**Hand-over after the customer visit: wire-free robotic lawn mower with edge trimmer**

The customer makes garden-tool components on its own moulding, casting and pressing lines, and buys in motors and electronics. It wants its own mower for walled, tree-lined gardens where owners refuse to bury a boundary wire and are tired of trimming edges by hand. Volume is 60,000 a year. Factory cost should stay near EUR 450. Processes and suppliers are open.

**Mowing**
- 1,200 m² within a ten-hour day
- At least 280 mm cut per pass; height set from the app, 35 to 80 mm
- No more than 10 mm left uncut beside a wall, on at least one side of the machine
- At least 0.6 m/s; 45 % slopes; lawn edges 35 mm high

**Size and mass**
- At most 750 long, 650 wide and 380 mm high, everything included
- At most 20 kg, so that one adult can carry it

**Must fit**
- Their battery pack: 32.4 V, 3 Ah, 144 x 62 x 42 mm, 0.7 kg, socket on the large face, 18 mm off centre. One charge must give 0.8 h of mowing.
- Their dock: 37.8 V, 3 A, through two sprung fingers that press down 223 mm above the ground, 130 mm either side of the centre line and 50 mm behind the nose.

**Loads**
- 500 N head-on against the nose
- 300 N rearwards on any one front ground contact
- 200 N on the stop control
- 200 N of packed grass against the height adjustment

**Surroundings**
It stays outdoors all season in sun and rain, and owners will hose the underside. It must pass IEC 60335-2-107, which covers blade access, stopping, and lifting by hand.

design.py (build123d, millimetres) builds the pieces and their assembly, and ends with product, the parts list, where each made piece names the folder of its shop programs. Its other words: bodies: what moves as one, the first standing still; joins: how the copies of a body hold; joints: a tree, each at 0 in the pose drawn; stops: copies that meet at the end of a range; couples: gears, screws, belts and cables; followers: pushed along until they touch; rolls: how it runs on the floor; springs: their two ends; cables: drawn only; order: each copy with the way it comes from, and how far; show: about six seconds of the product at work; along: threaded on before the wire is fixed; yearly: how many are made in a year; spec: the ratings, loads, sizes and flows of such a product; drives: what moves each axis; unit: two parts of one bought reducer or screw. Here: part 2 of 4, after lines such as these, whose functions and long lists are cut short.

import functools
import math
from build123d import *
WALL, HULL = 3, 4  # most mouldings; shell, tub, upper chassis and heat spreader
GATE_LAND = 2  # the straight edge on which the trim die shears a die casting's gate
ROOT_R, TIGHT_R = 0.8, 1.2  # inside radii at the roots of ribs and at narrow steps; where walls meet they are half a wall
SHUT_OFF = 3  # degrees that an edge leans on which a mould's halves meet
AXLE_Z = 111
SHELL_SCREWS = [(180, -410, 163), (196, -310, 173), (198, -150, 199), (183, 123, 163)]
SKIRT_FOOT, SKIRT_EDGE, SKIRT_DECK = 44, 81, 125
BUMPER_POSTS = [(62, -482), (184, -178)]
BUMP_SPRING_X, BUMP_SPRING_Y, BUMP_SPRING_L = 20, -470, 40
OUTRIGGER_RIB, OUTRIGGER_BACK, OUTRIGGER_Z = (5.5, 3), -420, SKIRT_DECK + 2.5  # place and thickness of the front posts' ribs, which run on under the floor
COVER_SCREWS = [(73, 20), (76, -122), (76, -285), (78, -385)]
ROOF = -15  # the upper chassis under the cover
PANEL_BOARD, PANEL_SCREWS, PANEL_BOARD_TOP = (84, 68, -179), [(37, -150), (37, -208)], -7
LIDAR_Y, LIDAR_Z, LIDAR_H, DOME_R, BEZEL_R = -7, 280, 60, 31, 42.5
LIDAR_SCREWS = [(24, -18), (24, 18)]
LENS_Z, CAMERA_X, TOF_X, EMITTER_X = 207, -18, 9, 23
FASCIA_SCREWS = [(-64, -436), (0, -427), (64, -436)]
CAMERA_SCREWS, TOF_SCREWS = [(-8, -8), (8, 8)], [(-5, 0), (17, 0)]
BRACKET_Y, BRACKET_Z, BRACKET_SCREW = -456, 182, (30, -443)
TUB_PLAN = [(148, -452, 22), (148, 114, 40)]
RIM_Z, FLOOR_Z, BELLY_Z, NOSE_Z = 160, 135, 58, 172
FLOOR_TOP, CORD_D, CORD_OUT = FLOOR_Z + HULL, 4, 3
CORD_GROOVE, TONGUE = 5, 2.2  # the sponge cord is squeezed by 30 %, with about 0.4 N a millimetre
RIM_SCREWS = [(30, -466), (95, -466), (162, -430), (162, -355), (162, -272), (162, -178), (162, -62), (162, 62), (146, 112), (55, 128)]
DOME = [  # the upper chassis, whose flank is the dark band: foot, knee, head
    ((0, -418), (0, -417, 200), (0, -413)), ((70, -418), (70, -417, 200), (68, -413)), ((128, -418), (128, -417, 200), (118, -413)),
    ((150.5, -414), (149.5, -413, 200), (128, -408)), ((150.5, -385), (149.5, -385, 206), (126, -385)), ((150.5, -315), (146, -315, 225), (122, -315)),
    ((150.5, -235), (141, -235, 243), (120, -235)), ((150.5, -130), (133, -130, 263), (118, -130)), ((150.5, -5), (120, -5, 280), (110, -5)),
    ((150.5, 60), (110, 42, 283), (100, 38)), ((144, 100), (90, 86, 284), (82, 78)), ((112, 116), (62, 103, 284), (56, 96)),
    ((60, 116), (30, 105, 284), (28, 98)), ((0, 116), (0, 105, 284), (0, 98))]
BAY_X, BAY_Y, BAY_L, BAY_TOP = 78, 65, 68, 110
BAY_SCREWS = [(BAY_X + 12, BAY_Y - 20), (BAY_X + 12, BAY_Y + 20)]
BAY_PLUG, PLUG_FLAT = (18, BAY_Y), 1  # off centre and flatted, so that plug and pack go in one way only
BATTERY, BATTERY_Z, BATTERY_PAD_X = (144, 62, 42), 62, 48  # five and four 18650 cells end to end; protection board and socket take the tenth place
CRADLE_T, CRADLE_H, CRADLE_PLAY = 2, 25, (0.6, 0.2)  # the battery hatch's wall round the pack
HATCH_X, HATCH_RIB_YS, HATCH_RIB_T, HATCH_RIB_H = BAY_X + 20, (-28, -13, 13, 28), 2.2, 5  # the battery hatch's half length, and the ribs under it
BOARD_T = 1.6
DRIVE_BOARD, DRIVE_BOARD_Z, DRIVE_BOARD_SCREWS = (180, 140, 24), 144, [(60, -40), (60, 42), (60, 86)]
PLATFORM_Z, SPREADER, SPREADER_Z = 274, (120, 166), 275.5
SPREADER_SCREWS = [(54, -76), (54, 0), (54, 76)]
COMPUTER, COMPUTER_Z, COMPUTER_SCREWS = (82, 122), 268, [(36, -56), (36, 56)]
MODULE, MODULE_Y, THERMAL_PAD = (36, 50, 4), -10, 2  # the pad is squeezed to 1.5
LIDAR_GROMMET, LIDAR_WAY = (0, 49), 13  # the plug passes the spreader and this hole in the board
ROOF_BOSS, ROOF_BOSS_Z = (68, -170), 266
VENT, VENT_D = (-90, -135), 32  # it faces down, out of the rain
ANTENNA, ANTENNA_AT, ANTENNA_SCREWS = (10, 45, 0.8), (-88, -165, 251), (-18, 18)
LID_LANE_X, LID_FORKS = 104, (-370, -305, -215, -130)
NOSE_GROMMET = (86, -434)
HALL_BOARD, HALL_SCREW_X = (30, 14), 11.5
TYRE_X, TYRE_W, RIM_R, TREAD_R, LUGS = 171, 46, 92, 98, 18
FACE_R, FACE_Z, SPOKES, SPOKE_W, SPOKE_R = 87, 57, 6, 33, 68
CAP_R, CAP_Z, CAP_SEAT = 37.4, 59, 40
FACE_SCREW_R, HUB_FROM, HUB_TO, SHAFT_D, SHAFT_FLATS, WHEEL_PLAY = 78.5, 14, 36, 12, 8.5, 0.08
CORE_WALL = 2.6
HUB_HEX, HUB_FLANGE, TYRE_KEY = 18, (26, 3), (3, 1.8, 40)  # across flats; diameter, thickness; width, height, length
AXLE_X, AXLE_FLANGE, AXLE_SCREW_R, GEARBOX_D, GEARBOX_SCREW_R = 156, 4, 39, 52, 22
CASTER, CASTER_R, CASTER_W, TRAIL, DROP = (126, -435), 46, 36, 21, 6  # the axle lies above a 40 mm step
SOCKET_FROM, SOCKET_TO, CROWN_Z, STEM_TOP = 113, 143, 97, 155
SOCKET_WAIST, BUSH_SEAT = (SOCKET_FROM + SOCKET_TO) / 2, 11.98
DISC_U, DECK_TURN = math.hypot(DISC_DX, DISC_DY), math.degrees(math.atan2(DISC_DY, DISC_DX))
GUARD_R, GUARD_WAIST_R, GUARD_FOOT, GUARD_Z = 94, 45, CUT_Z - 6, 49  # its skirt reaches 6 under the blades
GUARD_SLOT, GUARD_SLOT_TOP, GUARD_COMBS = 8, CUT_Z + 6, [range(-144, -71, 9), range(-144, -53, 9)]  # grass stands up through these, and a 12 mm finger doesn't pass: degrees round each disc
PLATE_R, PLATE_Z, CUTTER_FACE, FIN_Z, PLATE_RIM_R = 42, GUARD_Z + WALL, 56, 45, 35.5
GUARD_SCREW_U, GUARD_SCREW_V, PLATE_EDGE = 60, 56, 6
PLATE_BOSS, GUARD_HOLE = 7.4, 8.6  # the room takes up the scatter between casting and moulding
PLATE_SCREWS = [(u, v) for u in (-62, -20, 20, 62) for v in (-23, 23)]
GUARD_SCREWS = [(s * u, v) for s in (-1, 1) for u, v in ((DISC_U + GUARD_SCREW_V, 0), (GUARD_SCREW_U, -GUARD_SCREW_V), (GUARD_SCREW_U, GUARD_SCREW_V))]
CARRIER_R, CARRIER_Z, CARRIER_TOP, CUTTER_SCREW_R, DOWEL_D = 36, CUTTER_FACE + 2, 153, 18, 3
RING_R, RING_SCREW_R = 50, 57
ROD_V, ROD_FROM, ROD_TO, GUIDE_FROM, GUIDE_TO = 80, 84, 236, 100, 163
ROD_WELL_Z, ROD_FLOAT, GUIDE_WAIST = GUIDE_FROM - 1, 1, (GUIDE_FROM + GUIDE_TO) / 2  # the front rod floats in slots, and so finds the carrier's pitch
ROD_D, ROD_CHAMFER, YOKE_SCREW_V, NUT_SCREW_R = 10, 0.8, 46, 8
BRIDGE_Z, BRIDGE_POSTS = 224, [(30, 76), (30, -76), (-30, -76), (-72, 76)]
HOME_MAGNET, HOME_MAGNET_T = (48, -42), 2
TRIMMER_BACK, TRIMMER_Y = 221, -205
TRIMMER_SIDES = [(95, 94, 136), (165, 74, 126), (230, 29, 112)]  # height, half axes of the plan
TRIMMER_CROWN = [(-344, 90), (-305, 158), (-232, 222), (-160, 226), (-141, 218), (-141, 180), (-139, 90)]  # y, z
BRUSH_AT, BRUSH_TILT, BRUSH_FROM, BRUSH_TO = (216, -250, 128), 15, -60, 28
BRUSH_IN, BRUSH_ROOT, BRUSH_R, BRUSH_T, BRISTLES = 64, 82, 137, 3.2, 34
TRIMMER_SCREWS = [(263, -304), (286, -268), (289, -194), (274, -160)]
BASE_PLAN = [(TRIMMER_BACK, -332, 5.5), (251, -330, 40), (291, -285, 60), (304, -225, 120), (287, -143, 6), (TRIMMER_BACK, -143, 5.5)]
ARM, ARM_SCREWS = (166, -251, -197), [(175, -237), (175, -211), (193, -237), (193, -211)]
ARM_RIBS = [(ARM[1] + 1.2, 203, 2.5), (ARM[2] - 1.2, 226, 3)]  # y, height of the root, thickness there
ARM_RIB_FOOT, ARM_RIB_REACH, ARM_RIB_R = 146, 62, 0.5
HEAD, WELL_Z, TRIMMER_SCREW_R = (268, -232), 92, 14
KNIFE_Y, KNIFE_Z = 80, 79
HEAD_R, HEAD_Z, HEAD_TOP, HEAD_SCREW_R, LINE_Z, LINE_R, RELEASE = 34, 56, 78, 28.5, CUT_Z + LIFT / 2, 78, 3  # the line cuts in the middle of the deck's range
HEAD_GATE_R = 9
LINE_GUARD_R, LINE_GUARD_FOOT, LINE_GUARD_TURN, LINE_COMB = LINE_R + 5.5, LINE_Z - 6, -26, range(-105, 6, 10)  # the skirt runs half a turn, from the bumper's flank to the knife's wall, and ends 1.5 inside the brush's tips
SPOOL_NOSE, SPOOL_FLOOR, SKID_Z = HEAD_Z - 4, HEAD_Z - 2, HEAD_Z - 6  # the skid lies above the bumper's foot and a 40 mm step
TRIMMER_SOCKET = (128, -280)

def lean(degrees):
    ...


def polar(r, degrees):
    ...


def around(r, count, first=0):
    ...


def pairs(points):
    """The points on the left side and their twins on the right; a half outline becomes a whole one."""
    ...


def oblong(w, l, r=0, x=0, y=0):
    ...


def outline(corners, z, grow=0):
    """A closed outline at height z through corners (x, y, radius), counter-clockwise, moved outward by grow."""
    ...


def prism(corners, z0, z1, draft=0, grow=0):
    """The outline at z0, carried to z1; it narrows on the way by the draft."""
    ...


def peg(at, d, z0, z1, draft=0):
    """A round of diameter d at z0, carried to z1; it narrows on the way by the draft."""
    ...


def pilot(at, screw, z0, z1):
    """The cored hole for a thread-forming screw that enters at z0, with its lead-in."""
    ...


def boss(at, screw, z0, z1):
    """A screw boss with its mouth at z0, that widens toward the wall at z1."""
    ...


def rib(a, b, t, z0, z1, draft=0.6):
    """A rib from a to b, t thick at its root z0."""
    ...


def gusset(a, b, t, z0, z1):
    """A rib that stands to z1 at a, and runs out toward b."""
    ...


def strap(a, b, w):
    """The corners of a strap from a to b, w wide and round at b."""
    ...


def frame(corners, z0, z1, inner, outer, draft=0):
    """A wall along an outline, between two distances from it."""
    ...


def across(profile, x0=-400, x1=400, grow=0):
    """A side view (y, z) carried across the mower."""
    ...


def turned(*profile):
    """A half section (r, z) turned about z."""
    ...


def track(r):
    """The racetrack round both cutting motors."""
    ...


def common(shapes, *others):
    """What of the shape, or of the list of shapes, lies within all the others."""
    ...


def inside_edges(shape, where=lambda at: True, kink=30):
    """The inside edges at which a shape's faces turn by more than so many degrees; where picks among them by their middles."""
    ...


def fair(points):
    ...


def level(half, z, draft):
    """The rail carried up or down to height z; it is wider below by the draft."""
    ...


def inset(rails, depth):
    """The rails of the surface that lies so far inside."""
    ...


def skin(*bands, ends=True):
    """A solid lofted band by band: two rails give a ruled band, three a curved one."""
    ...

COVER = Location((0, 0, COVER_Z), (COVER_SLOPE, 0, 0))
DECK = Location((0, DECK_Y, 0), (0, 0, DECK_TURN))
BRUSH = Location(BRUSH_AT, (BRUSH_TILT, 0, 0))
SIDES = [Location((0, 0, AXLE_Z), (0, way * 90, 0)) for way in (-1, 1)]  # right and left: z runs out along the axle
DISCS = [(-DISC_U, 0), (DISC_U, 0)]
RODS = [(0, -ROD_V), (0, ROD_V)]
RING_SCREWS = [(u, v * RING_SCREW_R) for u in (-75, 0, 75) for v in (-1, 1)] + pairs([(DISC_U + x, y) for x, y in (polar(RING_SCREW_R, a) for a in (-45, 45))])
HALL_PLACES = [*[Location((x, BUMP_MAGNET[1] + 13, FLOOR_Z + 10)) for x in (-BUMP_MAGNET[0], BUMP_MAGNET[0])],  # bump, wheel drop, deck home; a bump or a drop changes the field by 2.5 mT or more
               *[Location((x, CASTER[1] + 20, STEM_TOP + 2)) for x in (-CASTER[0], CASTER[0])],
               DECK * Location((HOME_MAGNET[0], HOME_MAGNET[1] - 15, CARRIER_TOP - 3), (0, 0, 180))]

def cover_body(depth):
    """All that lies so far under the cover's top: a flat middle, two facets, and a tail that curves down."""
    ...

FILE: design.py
# ---------------------------------------------------------------- Drive wheels
def dish(r, under=0):
    """Height of the wheel face's dish at a radius."""
    return FACE_Z - (76 - r) * 0.26 - under


def spokes(grow=0):
    return [Location((0, 0, 0), (0, 0, 360 * k / SPOKES)) * prism(oblong(SPOKE_R - 20, SPOKE_W, 1.5, (SPOKE_R + 20) / 2), 30, 62, 0, grow) for k in range(SPOKES)]


def make_wheel_face():
    with BuildPart() as p:
        add(turned((CAP_R - 0.6, dish(CAP_R)), (76, FACE_Z), (80, FACE_Z), (81.5, FACE_Z - 1), (FACE_R, TYRE_W + 0.5), (FACE_R, TYRE_W), (FACE_R - 2.7, TYRE_W),
                   (79.3, FACE_Z - 2.4), (76.3, FACE_Z - 2.4), (CAP_R - 0.6, dish(CAP_R, 2.4))))  # the rim ends in a land for the gate
        fillet(inside_edges(p.part), WALL / 2)
        add(spokes(0.3), mode=Mode.SUBTRACT)
        add([boss(at, 2.9, TYRE_W, FACE_Z - 2.2) & turned((60, 40), (85, 40), (85, 46), (80.5, FACE_Z - 1), (60, FACE_Z - 1)) for at in around(FACE_SCREW_R, 3, 30)])
    return p.part


def make_hub_cap():
    """Its rim snaps under the six points of the wheel face."""
    catch = dish(CAP_R, 2.5)
    with BuildPart() as p:
        add(turned((0, CAP_Z - 2), (14, CAP_Z - 2), (17, CAP_Z), (20.5, CAP_Z), (35.6, 48), (CAP_R - 1, catch), (CAP_R, catch), (CAP_R, catch - 0.6), (CAP_R - 1.1, CAP_SEAT),
                   (34.6, CAP_SEAT), (33.8, 46.8), (19.8, CAP_Z - 2), (17.6, CAP_Z - 2), (14.6, CAP_Z - 4), (0, CAP_Z - 4)))
        fillet(inside_edges(p.part, lambda at: at.Z > catch + 1 and math.hypot(at.X, at.Y) > 15), 1)
        fillet(inside_edges(p.part, lambda at: at.Z < catch + 1), 0.3)  # the root of the snap bead
    return p.part


def core_room(depth):
    """All that lies on the inner side of the wheel core's face."""
    top = TYRE_W - depth
    return turned((0, 0), (RIM_R + 0.6 - depth, 0), (RIM_R - depth, top), (73 - depth, top), (72.7 - depth, dish(72.7 - depth, 2.6 + depth)), (39 + depth, dish(39 + depth, 2.6 + depth)),
                  (38.6 + depth, CAP_SEAT - depth), (14 + depth, CAP_SEAT - depth), (13 + depth, HUB_TO - depth), (0, HUB_TO - depth))


def flatted(d, flats, z0, z1, draft=0):
    """A round with two flats."""
    return peg((0, 0), d, z0, z1, draft) & prism(oblong(2 * d, flats), z0, z1, draft)


def hub_hexagon(z0, z1):
    return prism(around(HUB_HEX / math.sqrt(3), 6), z0, z1)


def make_wheel_hub():
    """The steel insert that the nut clamps to the shaft's shoulder; its hexagon drives the wheel core."""
    with BuildPart() as p:
        add([peg((0, 0), HUB_FLANGE[0], HUB_FROM, HUB_FROM + HUB_FLANGE[1]), hub_hexagon(HUB_FROM, HUB_TO)])
        add(flatted(SHAFT_D + WHEEL_PLAY, SHAFT_FLATS + WHEEL_PLAY, HUB_FROM, HUB_TO), mode=Mode.SUBTRACT)
    return p.part


def tyre_keys():
    """Ribs along the rim, that lock the tyre against turning."""
    w, h, l = TYRE_KEY
    return [Rot(0, 0, 360 * k / LUGS) * prism(oblong(2 * h, w, x=RIM_R + 0.6), 0, l, 0.6) for k in range(LUGS)]


def make_wheel_core():
    to_rib = Rot(0, 0, 15)
    with BuildPart() as p:
        add(to_rib * core_room(0))
        add(to_rib * core_room(CORE_WALL), mode=Mode.SUBTRACT)
        # hub, labyrinth collar and ribs
        collar = peg((0, 0), 44, 4, 39, -0.6).cut(peg((0, 0), 40, 4, 39, 0.6))
        add([to_rib * peg((0, 0), HUB_FLANGE[0], HUB_FROM + HUB_FLANGE[1], HUB_TO - 1, -0.6), to_rib * collar])
        fillet(inside_edges(p.part), CORE_WALL / 2)
        ribs = [rib(polar(21, a), polar(RIM_R - 1, a), 2.6, 52, 6) for a in range(15, 360, 30)] + [rib(polar(12, a), polar(21, a), 2.2, 39, HUB_FROM + 4) for a in range(15, 360, 60)]
        add(common(ribs, core_room(CORE_WALL / 2)))
        fillet(inside_edges(p.part, lambda at: round(at.Z, 1) not in (6, HUB_FROM + 4)), ROOT_R)
        add([*tyre_keys(), *common(spokes(), turned((39.5, dish(39.5, 4)), (71, dish(71, 4)), (71, dish(71, 0.9)), (39.5, dish(39.5, 0.9))))])
        add([hub_hexagon(0, TYRE_W), *[peg(at, 3.3, TYRE_W - 4, TYRE_W + 1) for at in around(FACE_SCREW_R, 3, 30)]], mode=Mode.SUBTRACT)
    return p.part


def make_tyre():
    """Styrene TPE of 85 Shore A, which bonds to the polypropylene core. Two staggered rows of lugs, all cored from the inner side."""
    middle = TYRE_W / 2
    lug = [(TREAD_R - 3, -11), (AXLE_Z, -3.5), (AXLE_Z, 3.5), (TREAD_R - 3, 11)]
    pocket = [(TREAD_R + 0.2, -6), (AXLE_Z - 3, -1.9), (AXLE_Z - 3, 1.9), (TREAD_R + 0.2, 6)]
    with BuildPart() as p:
        add(turned((RIM_R + 0.6, 0), (TREAD_R - 0.8, 0), (TREAD_R, middle), (TREAD_R - 0.8, TYRE_W), (RIM_R, TYRE_W)))
        for row, end in enumerate((TYRE_W - 0.5, 0.5)):
            with PolarLocations(0, LUGS, start_angle=(1 - row) * 180 / LUGS):
                add(prism(lug, middle, end, 2))
                add(prism(pocket, min(middle, end), max(middle, end) - 3.5, 1), mode=Mode.SUBTRACT)
        add(tyre_keys(), mode=Mode.SUBTRACT)
    return p.part


# ---------------------------------------------------------------- Trimmer housing and brush
def trimmer_body(depth):
    sides = Solid.make_loft([Wire([Edge.make_ellipse(a - depth * (1 + (z > 200) * 0.4), b - depth, Plane((TRIMMER_BACK - 1, TRIMMER_Y, z), x_dir=(-1, 0, 0), z_dir=(0, 0, 1)))]) for z, a, b in TRIMMER_SIDES])
    points = [Vector(0, y, z) for y, z in TRIMMER_CROWN]
    ways = [(b - a).normalized() for a, b in zip([points[0], *points], [*points[1:], points[-1]])]
    crown = fair([p + Vector(0, t.Z, -t.Y) * depth for p, t in zip(points, ways)])
    body = common(sides, Solid.extrude(Face(Wire([crown, Edge.make_line(crown @ 1, crown @ 0)])), (400, 0, 0)), prism(oblong(200, 400, 0, TRIMMER_BACK + 99, TRIMMER_Y), 90, 240, 0.6, -depth))
    return body.fuse(prism(oblong(2 * (TRIMMER_BACK + 10 - ARM[0]) / 2, ARM[2] - ARM[1], 3, (TRIMMER_BACK + 10 + ARM[0]) / 2, (ARM[1] + ARM[2]) / 2), 100, RIM_Z - WALL - depth, 1, 1 - depth))


def under_brush(rise):
    """All that lies under the sloping plane of the brush."""
    return BRUSH * prism(oblong(600, 600), rise, -200)


def trimmer_seat(at):
    """Height at which housing and base are screwed together."""
    return round(BRUSH_AT[2] + (at[1] - BRUSH_AT[1]) * lean(BRUSH_TILT)) + 8


def make_trimmer_housing():
    """Two ribs carry the arm's flanks on to the crown, so that a blow on the trimmer doesn't bend the flat back wall."""
    ribs = [gusset((TRIMMER_BACK + 1, y), (TRIMMER_BACK + ARM_RIB_REACH, y), t, root, ARM_RIB_FOOT) for y, root, t in ARM_RIBS]
    with BuildPart() as p:
        add(trimmer_body(0))
        add([trimmer_body(2.6), under_brush(BRUSH_T / 2)], mode=Mode.SUBTRACT)
        fillet(inside_edges(p.part), 1.3)
        add(common(ribs, trimmer_body(1.3)))
        fillet(inside_edges(p.part), ARM_RIB_R)
        add(common([boss(at, 3.5, trimmer_seat(at), 200) for at in TRIMMER_SCREWS], trimmer_body(1.3)))
        add([peg(at, 4.6, 150, RIM_Z) for at in ARM_SCREWS], mode=Mode.SUBTRACT)
    return p.part


def make_brush():
    """The bristles are moulded with their carrier, which is clamped under the housing and has no clip."""
    step = (BRUSH_TO - BRUSH_FROM) / BRISTLES
    with BuildPart() as p:
        with BuildSketch(Plane.XZ.rotated((0, 0, BRUSH_FROM - 3))):
            with Locations(((BRUSH_IN + BRUSH_ROOT) / 2, 0)):
                Rectangle(BRUSH_ROOT - BRUSH_IN, BRUSH_T)
        revolve(axis=Axis.Z, revolution_arc=BRUSH_TO - BRUSH_FROM + 6)
        for row, tip in enumerate((BRUSH_R - BRUSH_ROOT + 1, BRUSH_R - BRUSH_ROOT - 2)):
            with BuildSketch():
                with PolarLocations(BRUSH_ROOT - 1, BRISTLES, BRUSH_FROM + step * (0.25 + row / 2), BRUSH_TO - BRUSH_FROM):
                    Polygon((0, -0.85), (tip, -0.75), (tip, 0.75), (0, 0.85), align=None)
            extrude(amount=BRUSH_T * (0.5 - row))
        for (x, y), d in zip([*TRIMMER_SCREWS[:2], HEAD], (13.4, 13.4, 45)):  # the base's posts and the motor pass here
            add(peg((x - BRUSH_AT[0], (y - BRUSH_AT[1]) / math.cos(math.radians(BRUSH_TILT))), d, -2, 2), mode=Mode.SUBTRACT)
    return p.part


def trimmer_base_body(depth):
    tray = prism(BASE_PLAN, RIM_Z + 5, WELL_Z + depth, 1, 0.6 - depth).cut(under_brush(depth - 17))
    return tray.fuse(peg(HEAD, 2 * (26 - depth), WELL_Z + depth, 135, -1.5))


def brush_notch():
    """The gap in the base's rim through which the brush leaves."""
    ends = [polar(150, a) for a in (BRUSH_FROM - 4, (BRUSH_FROM + BRUSH_TO) / 2, BRUSH_TO + 4)]
    return prism([BRUSH_AT[:2], *[(BRUSH_AT[0] + x, BRUSH_AT[1] + y) for x, y in ends]], 100, 180, -SHUT_OFF).cut(under_brush(-BRUSH_T / 2))


def make_trimmer_base():
    """The tray under the housing, with the motor's well."""
    with BuildPart() as p:
        add(common(trimmer_base_body(0), under_brush(BRUSH_T / 2)))
        add(trimmer_base_body(WALL), mode=Mode.SUBTRACT)
        fillet(p.edges().filter_by(Axis.X).filter_by_position(Axis.Z, WELL_Z + 1, WELL_Z + WALL + 1), 10)
        fillet(inside_edges(p.part), TIGHT_R)
        add(brush_notch(), mode=Mode.SUBTRACT)
        add([peg(at, 11, trimmer_seat(at), 90, -1).cut(under_brush(-15.5)) for at in TRIMMER_SCREWS])
        add([peg(at, 7.2, trimmer_seat(at) - WALL, 90, -1).fuse(peg(at, 3.9, 90, RIM_Z)) for at in TRIMMER_SCREWS], mode=Mode.SUBTRACT)
        add(dowel("trimmer", HEAD, WELL_Z + WALL))
        with Locations((*HEAD, WELL_Z)):
            Cylinder(9.05, 4 * WALL, mode=Mode.SUBTRACT)
            with PolarLocations(TRIMMER_SCREW_R, 3, 30):
                Cylinder(1.7, 4 * WALL, mode=Mode.SUBTRACT)
            with Locations((0, -21.3)):
                Cylinder(1.5, 4 * WALL, mode=Mode.SUBTRACT)  # drain
    return p.part


def make_line_guard():
    """Its wall behind the trimmer head carries the knife; its slotted skirt keeps feet off the line."""
    under, r = WELL_Z - WALL, LINE_GUARD_R
    plan, back = [(24, -21, 10), (44, KNIFE_Y + 5, 3), (-36, KNIFE_Y + 5, 3), (-24, -21, 10)], KNIFE_Y + 2
    with BuildPart() as p:
        add(prism(plan, WELL_Z - WALL, WELL_Z))
        add(rib((-33, back + 1.4), (41, back + 1.4), 3.2, WELL_Z - WALL, HEAD_Z))
        add([gusset((x, back + 1), (x * 0.72, 40), 2.4, WELL_Z - WALL, LINE_Z + 9) for x in (-30, 38)])
        fillet(inside_edges(p.part, lambda at: at.Y < back + 0.5 and at.Z > LINE_Z + 10), ROOT_R)
        add(prism(oblong(9, 3, y=KNIFE_Y + 1.5), WELL_Z - WALL, KNIFE_Z - 6, 0.6))
        # roof and skirt outside the line, with ribs that pass over the head
        add(common(turned((0, under), (r - 4.8, under), (r - 3.2, under - 1.6), (r - 2.8, LINE_GUARD_FOOT), (r - 0.4, LINE_GUARD_FOOT), (r, under), (r, WELL_Z), (0, WELL_Z)),
                   Rot(0, 0, LINE_GUARD_TURN) * prism(oblong(100, 200, x=50), LINE_GUARD_FOOT - 1, WELL_Z + 1)))
        add([rib(polar(20, a), polar(r - 2, a), 2.2, under + 1, HEAD_TOP + 3) for a in range(-110, 11, 40)])
        add([Rot(0, 0, a) * prism(oblong(12, GUARD_SLOT, x=r - 2), LINE_Z + 6, LINE_GUARD_FOOT - 1, -1) for a in LINE_COMB], mode=Mode.SUBTRACT)
        add(peg((0, -21.3), 5, under - 1, WELL_Z + 1), mode=Mode.SUBTRACT)  # under the base's drain
        add([peg((0, 0), 18, WELL_Z - WALL, WELL_Z), *[peg(at, 3.4, WELL_Z - WALL, WELL_Z) for at in around(TRIMMER_SCREW_R, 3, 30)], knife_hole()], mode=Mode.SUBTRACT)
    return p.part


def knife_hole(out=10):
    return Solid.make_cylinder(2.2, out + 1, Plane((0, KNIFE_Y - 1, KNIFE_Z), z_dir=(0, 1, 0)))


def make_trimmer_head():
    """The cup that takes the spool."""
    under = HEAD_TOP - 2.5
    with BuildPart() as p:
        add(turned((0, under), (HEAD_R - 2.9, under), (HEAD_R - 2.5, HEAD_Z), (HEAD_R, HEAD_Z), (HEAD_R - 0.4, HEAD_TOP - 1.5), (HEAD_R - 1.9, HEAD_TOP), (7.2, HEAD_TOP), (7, HEAD_TOP + 7), (0, HEAD_TOP + 7)))
        add([boss(at, 2.9, HEAD_Z, under + 1) for at in around(HEAD_SCREW_R, 3, 60)])
        add(prism(oblong(3.2, 2 * HEAD_GATE_R + 3.2, 1.5), HEAD_TOP, HEAD_TOP + 7, 1))  # one lobe takes the gate, clear of the shaft's collar; the other balances it
        add(frame(oblong(20, 20, 10), under, HEAD_Z + 14 + RELEASE, 0, 2, 2))  # stops the spool
        add(frame(oblong(48.4, 48.4, 24.2), under, HEAD_Z + 12, 0, 1.6, 0.6))  # guides its upper flange
        add([flatted(8.05, 6.55, HEAD_TOP + 7, under, -0.55), prism(oblong(10, 3.8, 0, HEAD_R), HEAD_Z, LINE_Z + RELEASE + 2, SHUT_OFF)], mode=Mode.SUBTRACT)
    return p.part


def make_spool():
    """Its nose is the release button, held by hand while line is drawn out; pegs of the cover catch in its lower flange."""
    with BuildPart() as p:
        add(turned((0, SPOOL_NOSE), (9.5, SPOOL_NOSE), (10.9, SPOOL_NOSE + 1.4), (11, HEAD_Z), (24, HEAD_Z), (24, HEAD_Z + 1.6), (11, HEAD_Z + 2), (11, HEAD_Z + 12), (24, HEAD_Z + 12.4), (24, HEAD_Z + 14),
                   (9, HEAD_Z + 14), (8.7, SPOOL_FLOOR), (0, SPOOL_FLOOR)))
        fillet(inside_edges(p.part, lambda at: at.Z > SPOOL_FLOOR), ROOT_R)
        fillet(inside_edges(p.part), 0.6)  # beside the spring's end coil
        add([peg(at, 3.6, HEAD_Z, HEAD_Z + 3) for at in around(20, 8)], mode=Mode.SUBTRACT)
    return p.part


def make_spool_cover():
    """Its skid ring stands round the release button, so that the ground can't press it."""
    with BuildPart() as p:
        add(turned((11.3 + ROOT_R, HEAD_Z), (11.3, HEAD_Z - ROOT_R), (11.3, HEAD_Z - 2.5), (11.5, SKID_Z), (13.2, SKID_Z), (13.7, HEAD_Z - 2.5), (HEAD_R - 1, HEAD_Z - 2.5), (HEAD_R, HEAD_Z - 1.5), (HEAD_R, HEAD_Z)))
        add([peg(at, 3, HEAD_Z, HEAD_Z + 1.6, 3) for at in around(20, 4)])
        add([peg(at, 3.3, HEAD_Z - 3, HEAD_Z) for at in around(HEAD_SCREW_R, 3, 60)], mode=Mode.SUBTRACT)
    return p.part


# ---------------------------------------------------------------- Tub and upper chassis
def tub_body(depth):
    """Deep behind, round the drives and the battery bay; raised in front, over the deck and the casters."""
    under = across([(-500, 0), (200, 0), (200, BELLY_Z), (-69, BELLY_Z, 14), (-76, FLOOR_Z, 4), (-500, FLOOR_Z)], grow=depth)
    bay = prism(oblong(2 * BAY_X, BAY_L, 6, y=BAY_Y), BELLY_Z - 1, BAY_TOP + depth, 1.5, depth)
    return prism(pairs(TUB_PLAN), RIM_Z + bool(depth), 40, 1, -depth).cut(under, bay)


def seal_groove():
    return frame(pairs(TUB_PLAN), RIM_Z, RIM_Z - CORD_GROOVE, 0, 2 * CORD_OUT, 2)


def to_wall(at, reach):
    """The point so far outside the tub's wall that faces a screw."""
    (half, front, _), (_, back, r) = TUB_PLAN
    core = Vector(max(r - half, min(half - r, at[0])), max(front + 22, min(back - r, at[1])))
    if at[1] < front:
        return at[0], front - reach
    return tuple(core + (Vector(*at[:2]) - core).normalized() * (r + reach))[:2]


def post(at, screw, z0, z1):
    """A tall boss, cored from under the floor at z0: its body and its two holes."""
    top = z1 - 3.2 * screw - 2.5
    return peg(at, 9, z1, z0 + 1, -2), [pilot(at, screw, z1, top + 2.5), peg(at, 5, top, z0 - 1, -2)]


def bush_bore(z0, waist, z1):
    """The seats of two flanged bushes, each cored from its own end; the end stops bear on the flanges and keep them home."""
    r = BUSH_SEAT / 2
    return turned((0, z0), (r + 0.5, z0), (r, z0 + 0.5), (r, z0 + 9.4), (r - 0.3, waist), (r, z1 - 9.4), (r, z1 - 0.5), (r + 0.5, z1), (0, z1))


def on_deck(at):
    return tuple((DECK * Location((*at, 0))).position)[:2]


def rod_slot(z0, z1):
    """The floating rod's seat, with its floor at z0 and a lead-in at z1."""
    slot, way = oblong(ROD_D + 0.1, ROD_D + 0.1 + ROD_FLOAT, ROD_D / 2 + 0.05, *RODS[0]), math.copysign(0.8, z1 - z0)
    return prism(slot, z0, z1, -0.55).fuse(prism(slot, z1, z1 - way, 30, 0.55))


def axle_seat():
    """Ring and screw bosses for an axle housing, and their holes; z runs out along the axle."""
    wall, screws = TUB_PLAN[0][0] - 2.5, around(AXLE_SCREW_R, 4, 45)
    return ([peg((0, 0), 63, AXLE_X, wall, -1), *[peg(at, 8.6, AXLE_X, wall, -1) for at in screws]],
            [peg((0, 0), 56, AXLE_X, wall - 5, 0.5), *[pilot(at, 4.2, AXLE_X, AXLE_X - 10) for at in screws]])

def make_tub():
    floor, flange, half = FLOOR_TOP, RIM_Z - WALL, TUB_PLAN[0][0]
    posts = [post(at, 2.9, BELLY_Z if at[1] < 0 else BAY_TOP, DRIVE_BOARD_Z) for at in pairs(DRIVE_BOARD_SCREWS)] + [post(on_deck(at), 4.2, FLOOR_Z, BRIDGE_Z) for at in BRIDGE_POSTS]
    seats, seat_holes = axle_seat()
    halls = [(place * Location((x, 0, 0))).position for place in HALL_PLACES for x in (-HALL_SCREW_X, HALL_SCREW_X)]
    rim, room = prism(pairs(TUB_PLAN), RIM_Z, RIM_Z - 8, 1, 2 * CORD_OUT + 2.6), tub_body(HULL)
    outside = [side * s for side in SIDES for s in seats]
    outside += [prism(strap(to_wall(at, 5), at, 11), RIM_Z, flange) for at in pairs(RIM_SCREWS)]
    for at in pairs(BUMPER_POSTS):  # outriggers that the bumper hangs from
        root = to_wall(at, -2)
        side = Vector(at[1] - root[1], root[0] - at[0]).normalized() * 8
        outside += [prism(strap(to_wall(at, 5), at, 20), RIM_Z, flange), peg(at, 15, flange, SKIRT_DECK + 0.1, 1), peg(at, 8.8, SKIRT_DECK + 0.1, SKIRT_DECK - WALL - 0.3, 0.5)]
        if at[1] < TUB_PLAN[0][1]:  # the front ones end the bumper's travel
            way, t = OUTRIGGER_RIB
            outside += [rib((x, OUTRIGGER_BACK), (x, at[1]), t, flange + 1, OUTRIGGER_Z) for x in (at[0] - way, at[0] + way)]
        else:
            outside += [rib((root[0] + s.X, root[1] + s.Y), (at[0] + s.X * 0.72, at[1] + s.Y * 0.72), 2.4, flange + 1, FLOOR_Z + 1) for s in (side, -side)]
    outside += [prism(oblong(48, ARM[2] - ARM[1] + 10, 4, half + 29, (ARM[1] + ARM[2]) / 2), RIM_Z, flange), *[peg(at, 8.6, RIM_Z, RIM_Z + 10, 1) for at in ARM_SCREWS]]  # the trimmer's seat
    gussets = [gusset((half - 2, y), (half + 50, y), 2.4, flange + 1, FLOOR_Z + 1) for y in (ARM[1] - 3.4, ARM[2] + 3.4)]
    for at in pairs([CASTER]):
        outside += [peg(at, 18, SOCKET_FROM, FLOOR_Z + 1, -0.7)]
        gussets += [gusset((at[0] + x, at[1] + y), (at[0] + 2.8 * x, at[1] + 2.8 * y), 2.4, FLOOR_Z + 1, SOCKET_FROM + 3) for x, y in around(7.5, 4, 45) if y > 0 or x * at[0] < 0]
    for x in (-BUMP_SPRING_X, BUMP_SPRING_X):  # forks that the bumper's springs bear on
        y = BUMP_SPRING_Y + BUMP_SPRING_L + 1.5
        outside += [rib((x - 10, y), (x + 10, y), 3.2, FLOOR_Z + 1, SKIRT_DECK - 9).cut(prism(oblong(8.4, 10, 0, x, y), SKIRT_DECK - 10, SKIRT_DECK + 1.2, 0.6))]
    for at in map(on_deck, RODS):  # wells for the carrier's long guides
        outside += [peg(at, 27.6, FLOOR_Z + 1, ROD_WELL_Z - WALL, 1), peg(at, 16.6, ROD_WELL_Z - WALL, ROD_FROM - WALL, 1)]
    inside = [body for body, _ in posts] + [DECK * prism(track(CARRIER_R + 4.5), floor - 1, floor + 5, 1), *[peg(at, 18.75, floor - 1, SOCKET_TO, 0.6) for at in pairs([CASTER])]]
    inside += [peg(on_deck(at), 7.4, floor - 1, floor + 8, 1) for at in RING_SCREWS] + [peg(at, 8.8, BELLY_Z + 2, BELLY_Z + 12, 1) for at in pairs(BAY_SCREWS)]
    inside += [peg(tuple(at), 4.8, at.Z, floor - 1, -1) for at in halls]
    inside += [rib((-half + 2, y), (half - 2, y), 2.2, floor - 1, floor + 6) for y in (-390, -360, -96)] + [rib((x, -412), (x, -345), 2.2, floor - 1, floor + 6) for x in (-80, -27, 27, 80)]
    inside += [rib((x, y - 7), (x, y + 7), 2.2, floor - 1, RIM_Z - 2) for x, y in pairs([(127, -375), (127, -318), (127, -225), (127, -110)])]  # they keep the harness along the walls
    inside += [rib((x, -58), (x, back), 2.6, BELLY_Z + 2, BELLY_Z + 23) for x, back in pairs([(20, BAY_Y - BAY_L / 2 - 2), (100, 110), (120, 108)])]  # a grid under the drives
    inside += [rib((3.5 - half, y), (half - 3.5, y), 2.6, BELLY_Z + 2, BELLY_Z + 22) for y in (-22, 12)]
    holes = [seal_groove(), DECK * prism(track(CARRIER_R + 2), FLOOR_Z - 1, floor + 6, -1), *[hole for _, some in posts for hole in some], *[side * s for side in SIDES for s in seat_holes]]
    holes += [peg(at, 4.6, flange - 1, RIM_Z + 1) for at in pairs(RIM_SCREWS)] + [pilot(at, 4.2, flange, RIM_Z + 8) for at in ARM_SCREWS]
    holes += [s for at in pairs(BUMPER_POSTS) for s in (pilot(at, 4.2, SKIRT_DECK - WALL - 0.3, SKIRT_DECK + 10), peg(at, 9.4, RIM_Z + 1, SKIRT_DECK + 12.5, 1))]
    holes += [Location(at) * bush_bore(SOCKET_FROM, SOCKET_WAIST, SOCKET_TO) for at in pairs([CASTER])]
    r = ROD_D / 2 - 0.04
    rod_seat = turned((0, ROD_FROM), (r, ROD_FROM), (r, ROD_FROM + 9.4), (r + 0.14, ROD_WELL_Z - 0.8), (r + 0.54, ROD_WELL_Z), (0, ROD_WELL_Z))  # the bridge holds the rods down in their seats
    holes += [Location(on_deck(RODS[1])) * rod_seat, DECK * rod_slot(ROD_FROM, ROD_WELL_Z), *[peg(on_deck(at), 20.4, ROD_WELL_Z, floor + 1, -1) for at in RODS]]
    holes += [pilot(on_deck(at), 3.5, FLOOR_Z, floor + 6.4) for at in RING_SCREWS]
    holes += [pilot(at, 4.2, BELLY_Z, BELLY_Z + 10) for at in pairs(BAY_SCREWS)] + [pilot(tuple(at), 2.2, at.Z, max(floor, at.Z - 11)) for at in halls]
    holes += [Location(BAY_PLUG) * dee(12.2, 12.2 - PLUG_FLAT, BAY_TOP - 1, BAY_TOP + HULL + 1), peg(TRIMMER_SOCKET, 12.2, FLOOR_Z - 1, floor + 1), peg(VENT, VENT_D + 0.3, FLOOR_Z - 1, floor + 1, -1)]
    with BuildPart() as p:
        add([tub_body(0), rim])
        fillet(inside_edges(p.part), HULL / 2)
        add(outside)
        add(room, mode=Mode.SUBTRACT)
        fillet(inside_edges(p.part, room.is_inside), HULL / 2)
        add(inside)
        fillet(inside_edges(p.part), ROOT_R)
        add(gussets)
        add(holes, mode=Mode.SUBTRACT)
        fillet(inside_edges(p.part, lambda at: round(at.Z, 1) == RIM_Z - CORD_GROOVE), ROOT_R)
    return p.part


def upper_body(depth):
    """A low lid on the tub's rim, and the dome whose flank shows as the dark band."""
    foot, knee, head = inset([[Vector(*s[0], RIM_Z + 6) for s in DOME], [Vector(s[1]) for s in DOME], [Vector(*s[2], 310) for s in DOME]], depth)
    dome = common(skin([level(foot, RIM_Z + 6, 0), knee], [knee, level(head, 310, 0)]), COVER * cover_body(7 + depth), COVER * prism(oblong(400, 800, y=-200), ROOF - depth, -200))
    platform = prism(oblong(SPREADER[0] + 6, SPREADER[1] + 20, 8, y=-7), PLATFORM_Z - depth, 320, -2, depth)
    raised = peg(ROOF_BOSS, 24 - 2 * depth, ROOF_BOSS_Z - depth, ROOF_BOSS_Z - 16, -3)  # it lifts the grommet out of the water that runs down the roof
    return dome.cut(platform).fuse(raised).fuse(prism(pairs(TUB_PLAN), RIM_Z - TONGUE * bool(depth), NOSE_Z - depth, 1, CORD_OUT + 1.5 - depth))


def under_cover(x, y, z):
    return tuple((COVER * Location((x, y, z))).position)


def make_upper_chassis():
    top, plan = RIM_Z + WALL, pairs(TUB_PLAN)
    towers = [at for at in pairs(SHELL_SCREWS) if at[2] > top]
    flange, tongue = prism(plan, RIM_Z, top, 0, 2 * CORD_OUT + 2.6), prism(plan, RIM_Z, RIM_Z - TONGUE, 3, CORD_OUT + 1.4)  # the tongue presses the cord
    outside, room = [], upper_body(HULL)
    for at in pairs(RIM_SCREWS):
        outside += [prism(strap(to_wall(at, 5), at, 11), RIM_Z, top), peg(at, 9, top, NOSE_Z, 1), rib(to_wall(at, 3), at, 2.2, top, NOSE_Z - 2)]
    for at in pairs(SHELL_SCREWS):
        root = to_wall(at, -14)
        way = Vector(at[0] - root[0], at[1] - root[1]).normalized()
        outside += [prism(strap(to_wall(at, 5), at, 12), RIM_Z, top), gusset(root, (at[0] - 5.5 * way.X, at[1] - 5.5 * way.Y), 2.6, top - 1, top + 22)]
    outside += [peg(at, 13, at[2], RIM_Z, -1) for at in towers]
    outside += [peg(at, 7.4, PLATFORM_Z - 1, SPREADER_Z) for at in pairs(SPREADER_SCREWS)]
    inside = [peg(at, 7.6, PLATFORM_Z - 2, PLATFORM_Z - 11, 1) for at in pairs(SPREADER_SCREWS)] + [peg(at, 8.8, NOSE_Z - 2, RIM_Z - 1, 1) for at in FASCIA_SCREWS]
    inside += common([boss((ANTENNA_AT[0], ANTENNA_AT[1] + y), 2.2, ANTENNA_AT[2], ANTENNA_AT[2] + 20) for y in ANTENNA_SCREWS], COVER * prism(oblong(400, 800), ROOF - HULL + 1, -200))
    for x, y, z in (under_cover(x, y, ROOF - HULL) for x, y in pairs([(LID_LANE_X, y) for y in LID_FORKS])):  # forks that grip the cables from the nose
        inside += [rib((x + s * 2.4, y - 5), (x + s * 2.4, y + 5), 2.2, z + 1.5, z - 13) for s in (-1, 1)]
    holes = [prism(oblong(COMPUTER[0] + 6, COMPUTER[1] + 6, 6), 260, 280), prism(oblong(PANEL_BOARD[0] - 4, PANEL_BOARD[1] - 4, 6, y=under_cover(0, PANEL_BOARD[2], ROOF)[1]), 245, 275)]
    holes += [pilot(at, 4.2, RIM_Z, NOSE_Z - 1.4) for at in pairs(RIM_SCREWS)] + [peg(at, 4.6, RIM_Z - 1, at[2] + 1) for at in pairs(SHELL_SCREWS)] + [peg(at, 8.8, at[2] - WALL, RIM_Z - 1, -1) for at in towers]
    holes += [pilot(at, 3.5, SPREADER_Z, SPREADER_Z - 11) for at in pairs(SPREADER_SCREWS)] + [pilot(at, 4.2, NOSE_Z, RIM_Z + 1) for at in FASCIA_SCREWS]
    holes += [peg(at, 4.4, at[2] - 5, at[2] + 5) for at in (under_cover(x, y, ROOF - HULL / 2) for x, y in pairs(COVER_SCREWS))]
    holes += [peg(ROOF_BOSS, 12, ROOF_BOSS_Z - HULL - 1, ROOF_BOSS_Z + 1)] + [peg(at, 12, NOSE_Z - HULL - 1, NOSE_Z + 1) for at in pairs([NOSE_GROMMET])]
    with BuildPart() as p:
        add([upper_body(0), flange, tongue])
        fillet(inside_edges(p.part), TIGHT_R)
        add(outside)
        add(room, mode=Mode.SUBTRACT)
        fillet(inside_edges(p.part, room.is_inside), TIGHT_R)
        add(inside)
        add(holes, mode=Mode.SUBTRACT)
    return p.part


def make_battery_hatch():
    """A deep wall round the pack, and ribs outside that run past the screws, keep it flat on its gasket."""
    top = BELLY_Z - 1.5
    under = top - WALL
    with BuildPart() as p:
        add(prism(oblong(2 * HATCH_X, BAY_L + 16, 8, y=BAY_Y), top, under))
        add([rib((2 - HATCH_X, BAY_Y + y), (HATCH_X - 2, BAY_Y + y), HATCH_RIB_T, under, under - HATCH_RIB_H, 1) for y in HATCH_RIB_YS])
        add([peg(at, 9, top, BELLY_Z) for at in pairs(BAY_SCREWS)])
        add([rib((-60, BAY_Y + y), (60, BAY_Y + y), 1.6, top, BELLY_Z - 0.3) for y in (-BAY_L / 2 - 6.9, BAY_L / 2 + 6.9)])  # they keep the gasket in place
        add([rib((x, BAY_Y - 12), (x, BAY_Y + 12), 1.6, top, BELLY_Z - 0.3) for x in (-BAY_X - 6.9, BAY_X + 6.9)])
        add([rib((x, BAY_Y - 26), (x, BAY_Y + 26), 2, top, BATTERY_Z) for x in (-54, -18, 18, 54)] + [rib((-67, y), (67, y), 2, top, BATTERY_Z) for y in (BAY_Y - 18, BAY_Y + 18)])
        add(frame(oblong(BATTERY[0] + CRADLE_PLAY[0], BATTERY[1] + CRADLE_PLAY[1], 6, y=BAY_Y), top, top + CRADLE_H, 0, CRADLE_T, 0.6))
        fillet(inside_edges(p.part, lambda at: at.Z < top - 1 or abs(at.X) < BAY_X and abs(at.Y - BAY_Y) < BAY_L / 2), ROOT_R)
        add([peg(at, 4.6, top - 4, BELLY_Z) for at in pairs(BAY_SCREWS)], mode=Mode.SUBTRACT)
    return p.part


GASKETS = {"hatch": (2 * BAY_X + 12, BAY_L + 12, 10, 5, 2.4), "spreader": (COMPUTER[0] + 17, COMPUTER[1] + 17, 10, 5, 2.4), "panel": (PANEL_BOARD[0] + 13, PANEL_BOARD[1] + 14, 9, 6, 4.5)}  # width, length, corner, web, thickness


def gasket(w, l, r, web, t):
    with BuildPart() as p:
        with BuildSketch():
            RectangleRounded(w, l, r)
            RectangleRounded(w - 2 * web, l - 2 * web, r - web, mode=Mode.SUBTRACT)
        extrude(amount=t)
    return p.part


def make_hatch_gasket():
    return gasket(*GASKETS["hatch"])


def make_spreader_gasket():
    return gasket(*GASKETS["spreader"])


def make_panel_gasket():
    return gasket(*GASKETS["panel"])


BATTERY_PAD = (30, 44, 3, 8)


def make_battery_pad():
    with BuildPart() as p:
        with BuildSketch():
            RectangleRounded(*BATTERY_PAD[:3])
        extrude(amount=BATTERY_PAD[3])
    return p.part


def tapped(at, d, pitch, z0, depth):
    """A blind tapped hole from z0; a negative depth goes down."""
    way, core = math.copysign(1, depth), (d - pitch) / 2
    end = depth + way * 3 * pitch
    return Location((*at, z0)) * turned((0, 0), (d / 2, 0), (d / 2, depth), (core, depth), (core, end), (0, end + way * core * 0.6))


def make_heat_spreader(cast=False):
    """It carries the LiDAR above and the computer below; its fins stand behind the pod's louvres."""
    top, lidar = SPREADER_Z + HULL, [(x, LIDAR_Y + y) for x, y in pairs(LIDAR_SCREWS)]
    with BuildPart() as p:
        add([prism(oblong(*SPREADER, 7), SPREADER_Z, SPREADER_Z + GATE_LAND), prism(oblong(*SPREADER, 7), SPREADER_Z + GATE_LAND, top, 3)])
        add(frame(oblong(62, 62, 6, y=LIDAR_Y), top, LIDAR_Z, -14, 0, 5))
        add([rib((x, -66), (x, -44), 3, top, top + 18, 2) for x in range(-32, 33, 8)] + [rib((x, 30), (x, 66), 3, top, top + 20, 2) for x in (-32, -24, -16, 16, 24, 32)])
        add([prism(oblong(MODULE[0] - 2, MODULE[1] - 4, 3, y=MODULE_Y), SPREADER_Z, SPREADER_Z - 2, 5), *[peg(at, 7, COMPUTER_Z, SPREADER_Z, -3) for at in pairs(COMPUTER_SCREWS)]])
        add([*[peg(at, 4.3, SPREADER_Z, top, 3) for at in pairs(SPREADER_SCREWS)], *[peg(at, 3.8, SPREADER_Z, LIDAR_Z, 3) for at in lidar], peg(LIDAR_GROMMET, 12.3, SPREADER_Z, top, 3)], mode=Mode.SUBTRACT)
        if not cast:
            add([tapped(at, 3, 0.5, COMPUTER_Z, 7.2) for at in pairs(COMPUTER_SCREWS)], mode=Mode.SUBTRACT)
    return p.part


BRACKET_W, BRACKET_T, BRACKET_FOOT, BRACKET_TOP = 76, 2, -437, 219
BRACKET_HOLES = [*[(CAMERA_X + x, LENS_Z + z, 2.8) for x, z in CAMERA_SCREWS], *[(TOF_X + x, LENS_Z + z, 2.8) for x, z in TOF_SCREWS], (CAMERA_X, LENS_Z, 8), (TOF_X + 6, LENS_Z, 8)]


def make_sensor_bracket():
    t = BRACKET_T
    with BuildPart() as p:
        add(across([(BRACKET_Y, BRACKET_Z, 2 * t), (BRACKET_FOOT, BRACKET_Z), (BRACKET_FOOT, BRACKET_Z + t), (BRACKET_Y + t, BRACKET_Z + t, t), (BRACKET_Y + t, BRACKET_TOP), (BRACKET_Y, BRACKET_TOP)], -BRACKET_W / 2, BRACKET_W / 2))
        add([peg(at, 3.3, BRACKET_Z, BRACKET_Z + t) for at in pairs([BRACKET_SCREW])], mode=Mode.SUBTRACT)
        with BuildSketch(Plane.XZ.offset(-BRACKET_Y)):
            for x, z, d in BRACKET_HOLES:
                with Locations((x, z)):
                    Circle(d / 2)
        extrude(amount=-t, mode=Mode.SUBTRACT)
    return p.part


# ---------------------------------------------------------------- Boards
DRIVE_BOARD_HOLES = [(x, y - DRIVE_BOARD[2]) for x, y in pairs(DRIVE_BOARD_SCREWS)]
PANEL_BOARD_HOLES = [(x, y - PANEL_BOARD[2]) for x, y in pairs(PANEL_SCREWS)]


def board(w, l, holes, d):
    with BuildPart() as p:
        with BuildSketch():
            RectangleRounded(w, l, 2)
            with Locations(*holes):
                Circle(d / 2, mode=Mode.SUBTRACT)
        extrude(amount=BOARD_T)
    return p.part


def make_drive_board():
    return board(*DRIVE_BOARD[:2], DRIVE_BOARD_HOLES, 3.2)


def make_computer_board():
    with BuildPart() as p:
        add(board(*COMPUTER, pairs(COMPUTER_SCREWS), 3.2))
        with Locations(LIDAR_GROMMET):
            Hole(LIDAR_WAY / 2)
    return p.part


def make_panel_board():
    return board(*PANEL_BOARD[:2], PANEL_BOARD_HOLES, 2.7)


def make_hall_board():
    return board(*HALL_BOARD, pairs([(HALL_SCREW_X, 0)]), 2.7)


# ---------------------------------------------------------------- Axle housings and casters
AXLE_BORES = [(28, 18), (22, 25.5), (14, 27.5)]  # two 6001 bearings, the lip seal, the lip that keeps grass out


def make_axle_housing(cast=False):
    """z runs outward from the tub's wall."""
    (big, deep), (seal, far), (lip, end) = AXLE_BORES
    bore = [(big / 2 + 0.5, 0), (big / 2, 0.5), (big / 2, deep), (seal / 2 + 0.4, deep), (seal / 2, deep + 0.4), (seal / 2, far), (lip / 2, far), (lip / 2, end)]
    cored = [(big / 2 - 0.2, 0), (big / 2 - 0.8, deep - 0.3), (seal / 2 - 0.3, deep - 0.3), (seal / 2 - 0.6, far - 0.3), (lip / 2 - 0.3, far - 0.3), (lip / 2 - 0.5, end)]
    with BuildPart() as p:
        add(turned(*(cored if cast else bore), (13.5, end), (14.2, end - 0.7), (14.5, deep + 3), (16.2, deep + 3), (17, deep + 2.2), (17.5, AXLE_FLANGE + 0.8), (18.3, AXLE_FLANGE), (33.3, AXLE_FLANGE), (33.5, GATE_LAND), (33.5, 0),
                   (30.9, 0), (30.8, 1.15), (28.8, 1.15), (28.7, 0), (27.9, 0), (27.7, -2), (26.5, -2), (26.3, 0)))
        add([prism(strap(polar(32, a), polar(AXLE_SCREW_R, a), 11), 0, AXLE_FLANGE, 3) for a in range(45, 360, 90)])
        add([peg(at, 4.9, 0, AXLE_FLANGE, 3) for at in around(AXLE_SCREW_R, 4, 45) + around(GEARBOX_SCREW_R, 4)], mode=Mode.SUBTRACT)
    return p.part


FORK_GAP, FORK_LEG = 20, 3.6
FORK_SIDE = [(-13.1, CROWN_Z + 4.5), (-13.3, CROWN_Z), (TRAIL - 6, CASTER_R - 10, 9), (TRAIL + 12.5, CASTER_R - 10, 9), (TRAIL + 9, CROWN_Z + 4.5, 10)]


def fork_body(depth):
    """An inverted U, seen from the front."""
    half = FORK_GAP + FORK_LEG - depth
    flare = (CROWN_Z - CASTER_R) * lean(0.6)
    return Plane.XZ * prism(pairs([(half + 0.4, 0), (half - flare, CROWN_Z + FORK_LEG - 0.1 - depth, 7.6 - depth)]), -60, 60)


def fork_axle(d):
    return Solid.make_cylinder(d / 2, 80, Plane((-40, TRAIL, CASTER_R), z_dir=(1, 0, 0)))


def make_caster_fork():
    with BuildPart() as p:
        add(common(fork_body(0), across(FORK_SIDE)))
        add(fork_body(FORK_LEG), mode=Mode.SUBTRACT)
        add([peg((0, 0), 17, SOCKET_FROM - 1, CROWN_Z + 1, -1), *[gusset(polar(7, a), polar(r, a), 2.4, CROWN_Z + 2, SOCKET_FROM - 3) for a, r in ((0, 19), (180, 19), (60, 24), (120, 24))]])
        add([peg((0, 0), 2 * STEM_R, CROWN_Z - 1, SOCKET_FROM), fork_axle(8.3)], mode=Mode.SUBTRACT)
    return p.part


CLIP_Z, CLIP_GROOVE, STEM_R = SOCKET_TO + 1 + DROP, (8, 1.05), 4.98
STEM = [(0, CROWN_Z - 3), (7, CROWN_Z - 3), (7.5, CROWN_Z - 2.5), (7.5, CROWN_Z), (STEM_R, CROWN_Z), (STEM_R, STEM_TOP - 0.5), (STEM_R - 0.5, STEM_TOP), (0, STEM_TOP)]


def make_caster_stem():
    """Cold-drawn wire, knurled where the fork is moulded over it."""
    with BuildPart() as p:
        add(turned(*STEM))
        add(peg((0, 0), 12, CLIP_Z, CLIP_Z + CLIP_GROOVE[1]).cut(peg((0, 0), CLIP_GROOVE[0], CLIP_Z, STEM_TOP)), mode=Mode.SUBTRACT)
    return p.part


def make_caster_wheel():
    """Two 608 bearings sit in its hub; their shoulders and the fork's bolt hold it between them."""
    w, seat, beyond_seats = CASTER_W / 2, CASTER_W / 2 - 8, lambda at: math.hypot(at.X, at.Y) > 12
    half = [(10, 0), (10.2, seat), (10.96, seat), (10.96, w - 1.4), (11.4, w - 1), (13.6, w - 1), (13.9, 1.5), (CASTER_R - 4.2, 1.5), (CASTER_R - 4, w), (CASTER_R - 2.2, w)]
    with BuildPart() as p:
        with BuildSketch(Plane.XZ):
            with BuildLine():
                Polyline(*[(r, -z) for r, z in half[:0:-1]], *half)
                ThreePointArc((CASTER_R - 2.2, w), (CASTER_R, 0), (CASTER_R - 2.2, -w))
            make_face()
        revolve(axis=Axis.Z)
        fillet(inside_edges(p.part, beyond_seats), WALL / 2)
        add([rib(polar(13, a), polar(CASTER_R - 3.6, a), 2, 0, way * (w - 3)) for a in range(0, 360, 45) for way in (-1, 1)])
        fillet(inside_edges(p.part, beyond_seats), ROOT_R)
    return p.part


CAP_FOOT, CAP_TOP = FLOOR_TOP + ROOT_R, NOSE_Z - HULL - 0.3


def make_socket_cap():
    """Stretched over the caster's socket inside the tub; the upper chassis keeps it on by its pip."""
    low, top = CAP_FOOT, STEM_TOP + 7
    with BuildPart() as p:
        add(turned((9.6, low), (11.5, low), (11, top - 1), (10, top), (2, top), (1.8, CAP_TOP), (0, CAP_TOP), (0, top - 2), (8.85, top - 2), (9.06, SOCKET_TO), (9.1, low + 0.5)))
    return p.part


# ---------------------------------------------------------------- Cutting deck and its lift
def cutter_screws():
    return [(u + x, y) for u, _ in DISCS for x, y in around(CUTTER_SCREW_R, 4, 45)]


def bucket(depth):
    return prism(track(CARRIER_R), CARRIER_TOP + bool(depth), CARRIER_Z + depth, 1, -depth)


def make_carrier():
    """Both cutting motors stand up through its floor; its long guides slide on the rods, and splayed braces keep it from rocking on them."""
    under, yoke = CARRIER_TOP - WALL, [(0, -YOKE_SCREW_V), (0, YOKE_SCREW_V)]
    waist = bush_bore(GUIDE_FROM, GUIDE_WAIST, GUIDE_TO)
    braces = [((a * 36, b * (CARRIER_R - 1.3)), (a * 5.4, b * (ROD_V - 4))) for a in (-1, 1) for b in (-1, 1)]
    with BuildPart() as p:
        add([bucket(0), prism(strap((HOME_MAGNET[0], -30), HOME_MAGNET, 12), CARRIER_TOP, under), peg(HOME_MAGNET, 12, under, under - 2, 1), peg(HOME_MAGNET, 5.6, under - 2, under - 5, 1)])
        for u, v in RODS:
            add([prism(strap((0, math.copysign(30, v)), (u, v), 24), CARRIER_TOP, under), peg((u, v), 17.6, CARRIER_TOP, GUIDE_TO, 1), peg((u, v), 18, under, GUIDE_FROM, 0.55)])
            add([rib((x, math.copysign(30, v)), (x * 0.7, v), 2.4, under + 1, under - 5.5) for x in (-10.4, 10.4)])
            add(prism([(x, math.copysign(y, v)) for x, y in pairs([(38.4, 30), (38.4, CARRIER_R - 0.5), (11, ROD_V - 7.2)])], CARRIER_TOP, under))
        add([*[peg(at, 7.4, under, under - 8, 1) for at in yoke], *[rib(a, b, 3.2, under, under - 5.5) for a, b in braces]])
        add(bucket(WALL), mode=Mode.SUBTRACT)
        add([rib((x, -32), (x, 32), 2.2, CARRIER_Z + 2, CARRIER_Z + high) for x, high in ((-42, 30), (0, 12), (42, 30))] + [rib(a, b, 3.4, CARRIER_TOP, GUIDE_TO - 1) for a, b in braces])
        add([peg(at, 7.6, CARRIER_Z + 1, z, 1) for at in PLATE_SCREWS for z in (CUTTER_FACE, CUTTER_FACE + 12)])
        add(peg((0, 0), 5, CARRIER_Z, CUTTER_FACE, 1))  # it takes the gate
        add([*[Location(at) * waist for at in RODS], *[pilot(at, 3.5, CARRIER_TOP, under - 9) for at in yoke],
             peg(HOME_MAGNET, 8.3, CARRIER_TOP, CARRIER_TOP - HOME_MAGNET_T, 1), pilot(HOME_MAGNET, 2.2, CARRIER_TOP - HOME_MAGNET_T, under - 5),
             *[peg(at, 53.5, CARRIER_Z, CARRIER_Z + WALL) for at in DISCS], *[pilot(at, 3.5, CUTTER_FACE, CUTTER_FACE + 10) for at in PLATE_SCREWS]], mode=Mode.SUBTRACT)
    return p.part


def plate_holes(grow=0):
    """The cored holes for the motors' pilots and for the screws."""
    return [peg(at, d + grow, CUTTER_FACE, PLATE_Z, -2) for places, d in ((DISCS, 22.1), (cutter_screws(), 4.4), (PLATE_SCREWS, 3.9)) for at in places]


def make_motor_plate(cast=False):
    """Both cutting motors are bolted to it, metal on metal, and its fins stand in the discs' wind. A narrow ridge seals it on the bellows' lower lip."""
    wings = [oblong(2 * (u + PLATE_EDGE), 2 * (v + PLATE_EDGE), PLATE_EDGE) for u, v in ((GUARD_SCREW_U, GUARD_SCREW_V), (DISC_U + GUARD_SCREW_V, 0))]
    with BuildPart() as p:
        for plan in (track(PLATE_R), *wings):
            add([prism(plan, PLATE_Z, PLATE_Z + GATE_LAND), prism(plan, PLATE_Z + GATE_LAND, CUTTER_FACE, 3)])
        add([frame(track(PLATE_RIM_R), PLATE_Z, FIN_Z, -3, 0, 2), *[rib((-58, v), (58, v), 2.8, PLATE_Z, FIN_Z, 2) for v in range(-14, 15, 7)]])
        fillet([edge for edge in p.edges().filter_by_position(Axis.Z, PLATE_Z - 0.1, PLATE_Z + 0.1) if edge.distance_to(Edge.make_line(*[(*at, PLATE_Z) for at in DISCS])) < PLATE_RIM_R + 1], 0.8)
        add([frame(track(31), CUTTER_FACE, CUTTER_FACE + 0.5, 0, 1.6, 30), *[dowel("cutter", at, CUTTER_FACE) for at in DISCS]])
        add([peg(at, PLATE_BOSS, PLATE_Z, GUARD_Z, 2) for at in GUARD_SCREWS])  # the guard's washers land on these
        add([Location(at) * turned((21.7, CUTTER_FACE), (21.75, CUTTER_FACE - 1.15), (23.8, CUTTER_FACE - 1.15), (23.85, CUTTER_FACE)) for at in DISCS], mode=Mode.SUBTRACT)  # for the motors' O-rings
        add([*plate_holes(), peg((0, 0), 8, CUTTER_FACE, CUTTER_FACE - 1, 15)], mode=Mode.SUBTRACT)  # the recess clears the carrier's gate
        if not cast:
            add([peg(at, 4, GUARD_Z, CUTTER_FACE) for at in GUARD_SCREWS], mode=Mode.SUBTRACT)
    return p.part


def guard_plan(z, depth):
    """A figure of eight round both discs, so far inside the skirt's foot."""
    r, hollow, centre = GUARD_R - depth, GUARD_WAIST_R + depth, math.sqrt((GUARD_R + GUARD_WAIST_R) ** 2 - DISC_U ** 2)
    u, v = DISC_U * hollow / (r + hollow), centre * r / (r + hollow)
    arcs = [((u, -v), (DISC_U + r, 0), (u, v)), ((u, v), (0, centre - hollow), (-u, v))]
    return Wire([Edge.make_three_point_arc(*[(s * x, s * y, z) for x, y in arc]) for s in (1, -1) for arc in arcs])


def guard_body(depth):
    return Solid.make_loft([guard_plan(z, depth + (z - GUARD_FOOT) * lean(2)) for z in (GUARD_FOOT - bool(depth), PLATE_Z - depth)], ruled=True)


def guard_slots(grow=0):
    """The comb in the skirt ahead of each disc."""
    return [Location(at, (0, 0, a - DECK_TURN)) * prism(oblong(12, GUARD_SLOT + 2 * grow, x=GUARD_R - 2), GUARD_SLOT_TOP + grow, GUARD_FOOT - 1, -SHUT_OFF) for at, comb in zip(DISCS, GUARD_COMBS) for a in comb]


def make_guard():
    """It rises and falls with the discs, and its skirt shuts them in all round."""
    ribs = [[(u + math.copysign(x, u), y) for x, y in (polar(r, s * a) for r in (PLATE_R + 4, GUARD_R - 3))] for u, _ in DISCS for a in (20, 45, 70, 95) for s in (-1, 1)]
    with BuildPart() as p:
        add(guard_body(0))
        add(guard_body(WALL), mode=Mode.SUBTRACT)
        fillet(inside_edges(p.part), WALL / 2)
        add([rib(a, b, 2.2, PLATE_Z - 1, PLATE_Z + 3.5) for a, b in ribs])
        fillet(inside_edges(p.part), ROOT_R)
        add(guard_slots(), mode=Mode.SUBTRACT)
        add([prism(track(PLATE_RIM_R + 1), GUARD_Z, PLATE_Z), *[peg(at, GUARD_HOLE, GUARD_Z, PLATE_Z) for at in GUARD_SCREWS]], mode=Mode.SUBTRACT)
    return p.part


LIP_T, FOLDS = 2, 4
BEAD_R, BEAD_W, BEAD_H = RING_R + 1.6, 1.4, 0.6  # the upper lip seals by this bead, which the ring squeezes flat inside its screws


def bellows_body(depth):
    """Its folds as a solid."""
    z0, z1 = CARRIER_Z - 1, FLOOR_Z - 1
    rows = [(RING_R - (1.5 if k % 2 else 9.5), z0 + 3 + (z1 - z0 - 9) * k / (2 * FOLDS)) for k in range(2 * FOLDS + 1)]
    return Solid.make_loft([outline(track(r - depth), z) for r, z in [(rows[0][0], z0 + bool(depth)), *rows, (rows[-1][0], z1 + 2 * bool(depth))]], ruled=True)
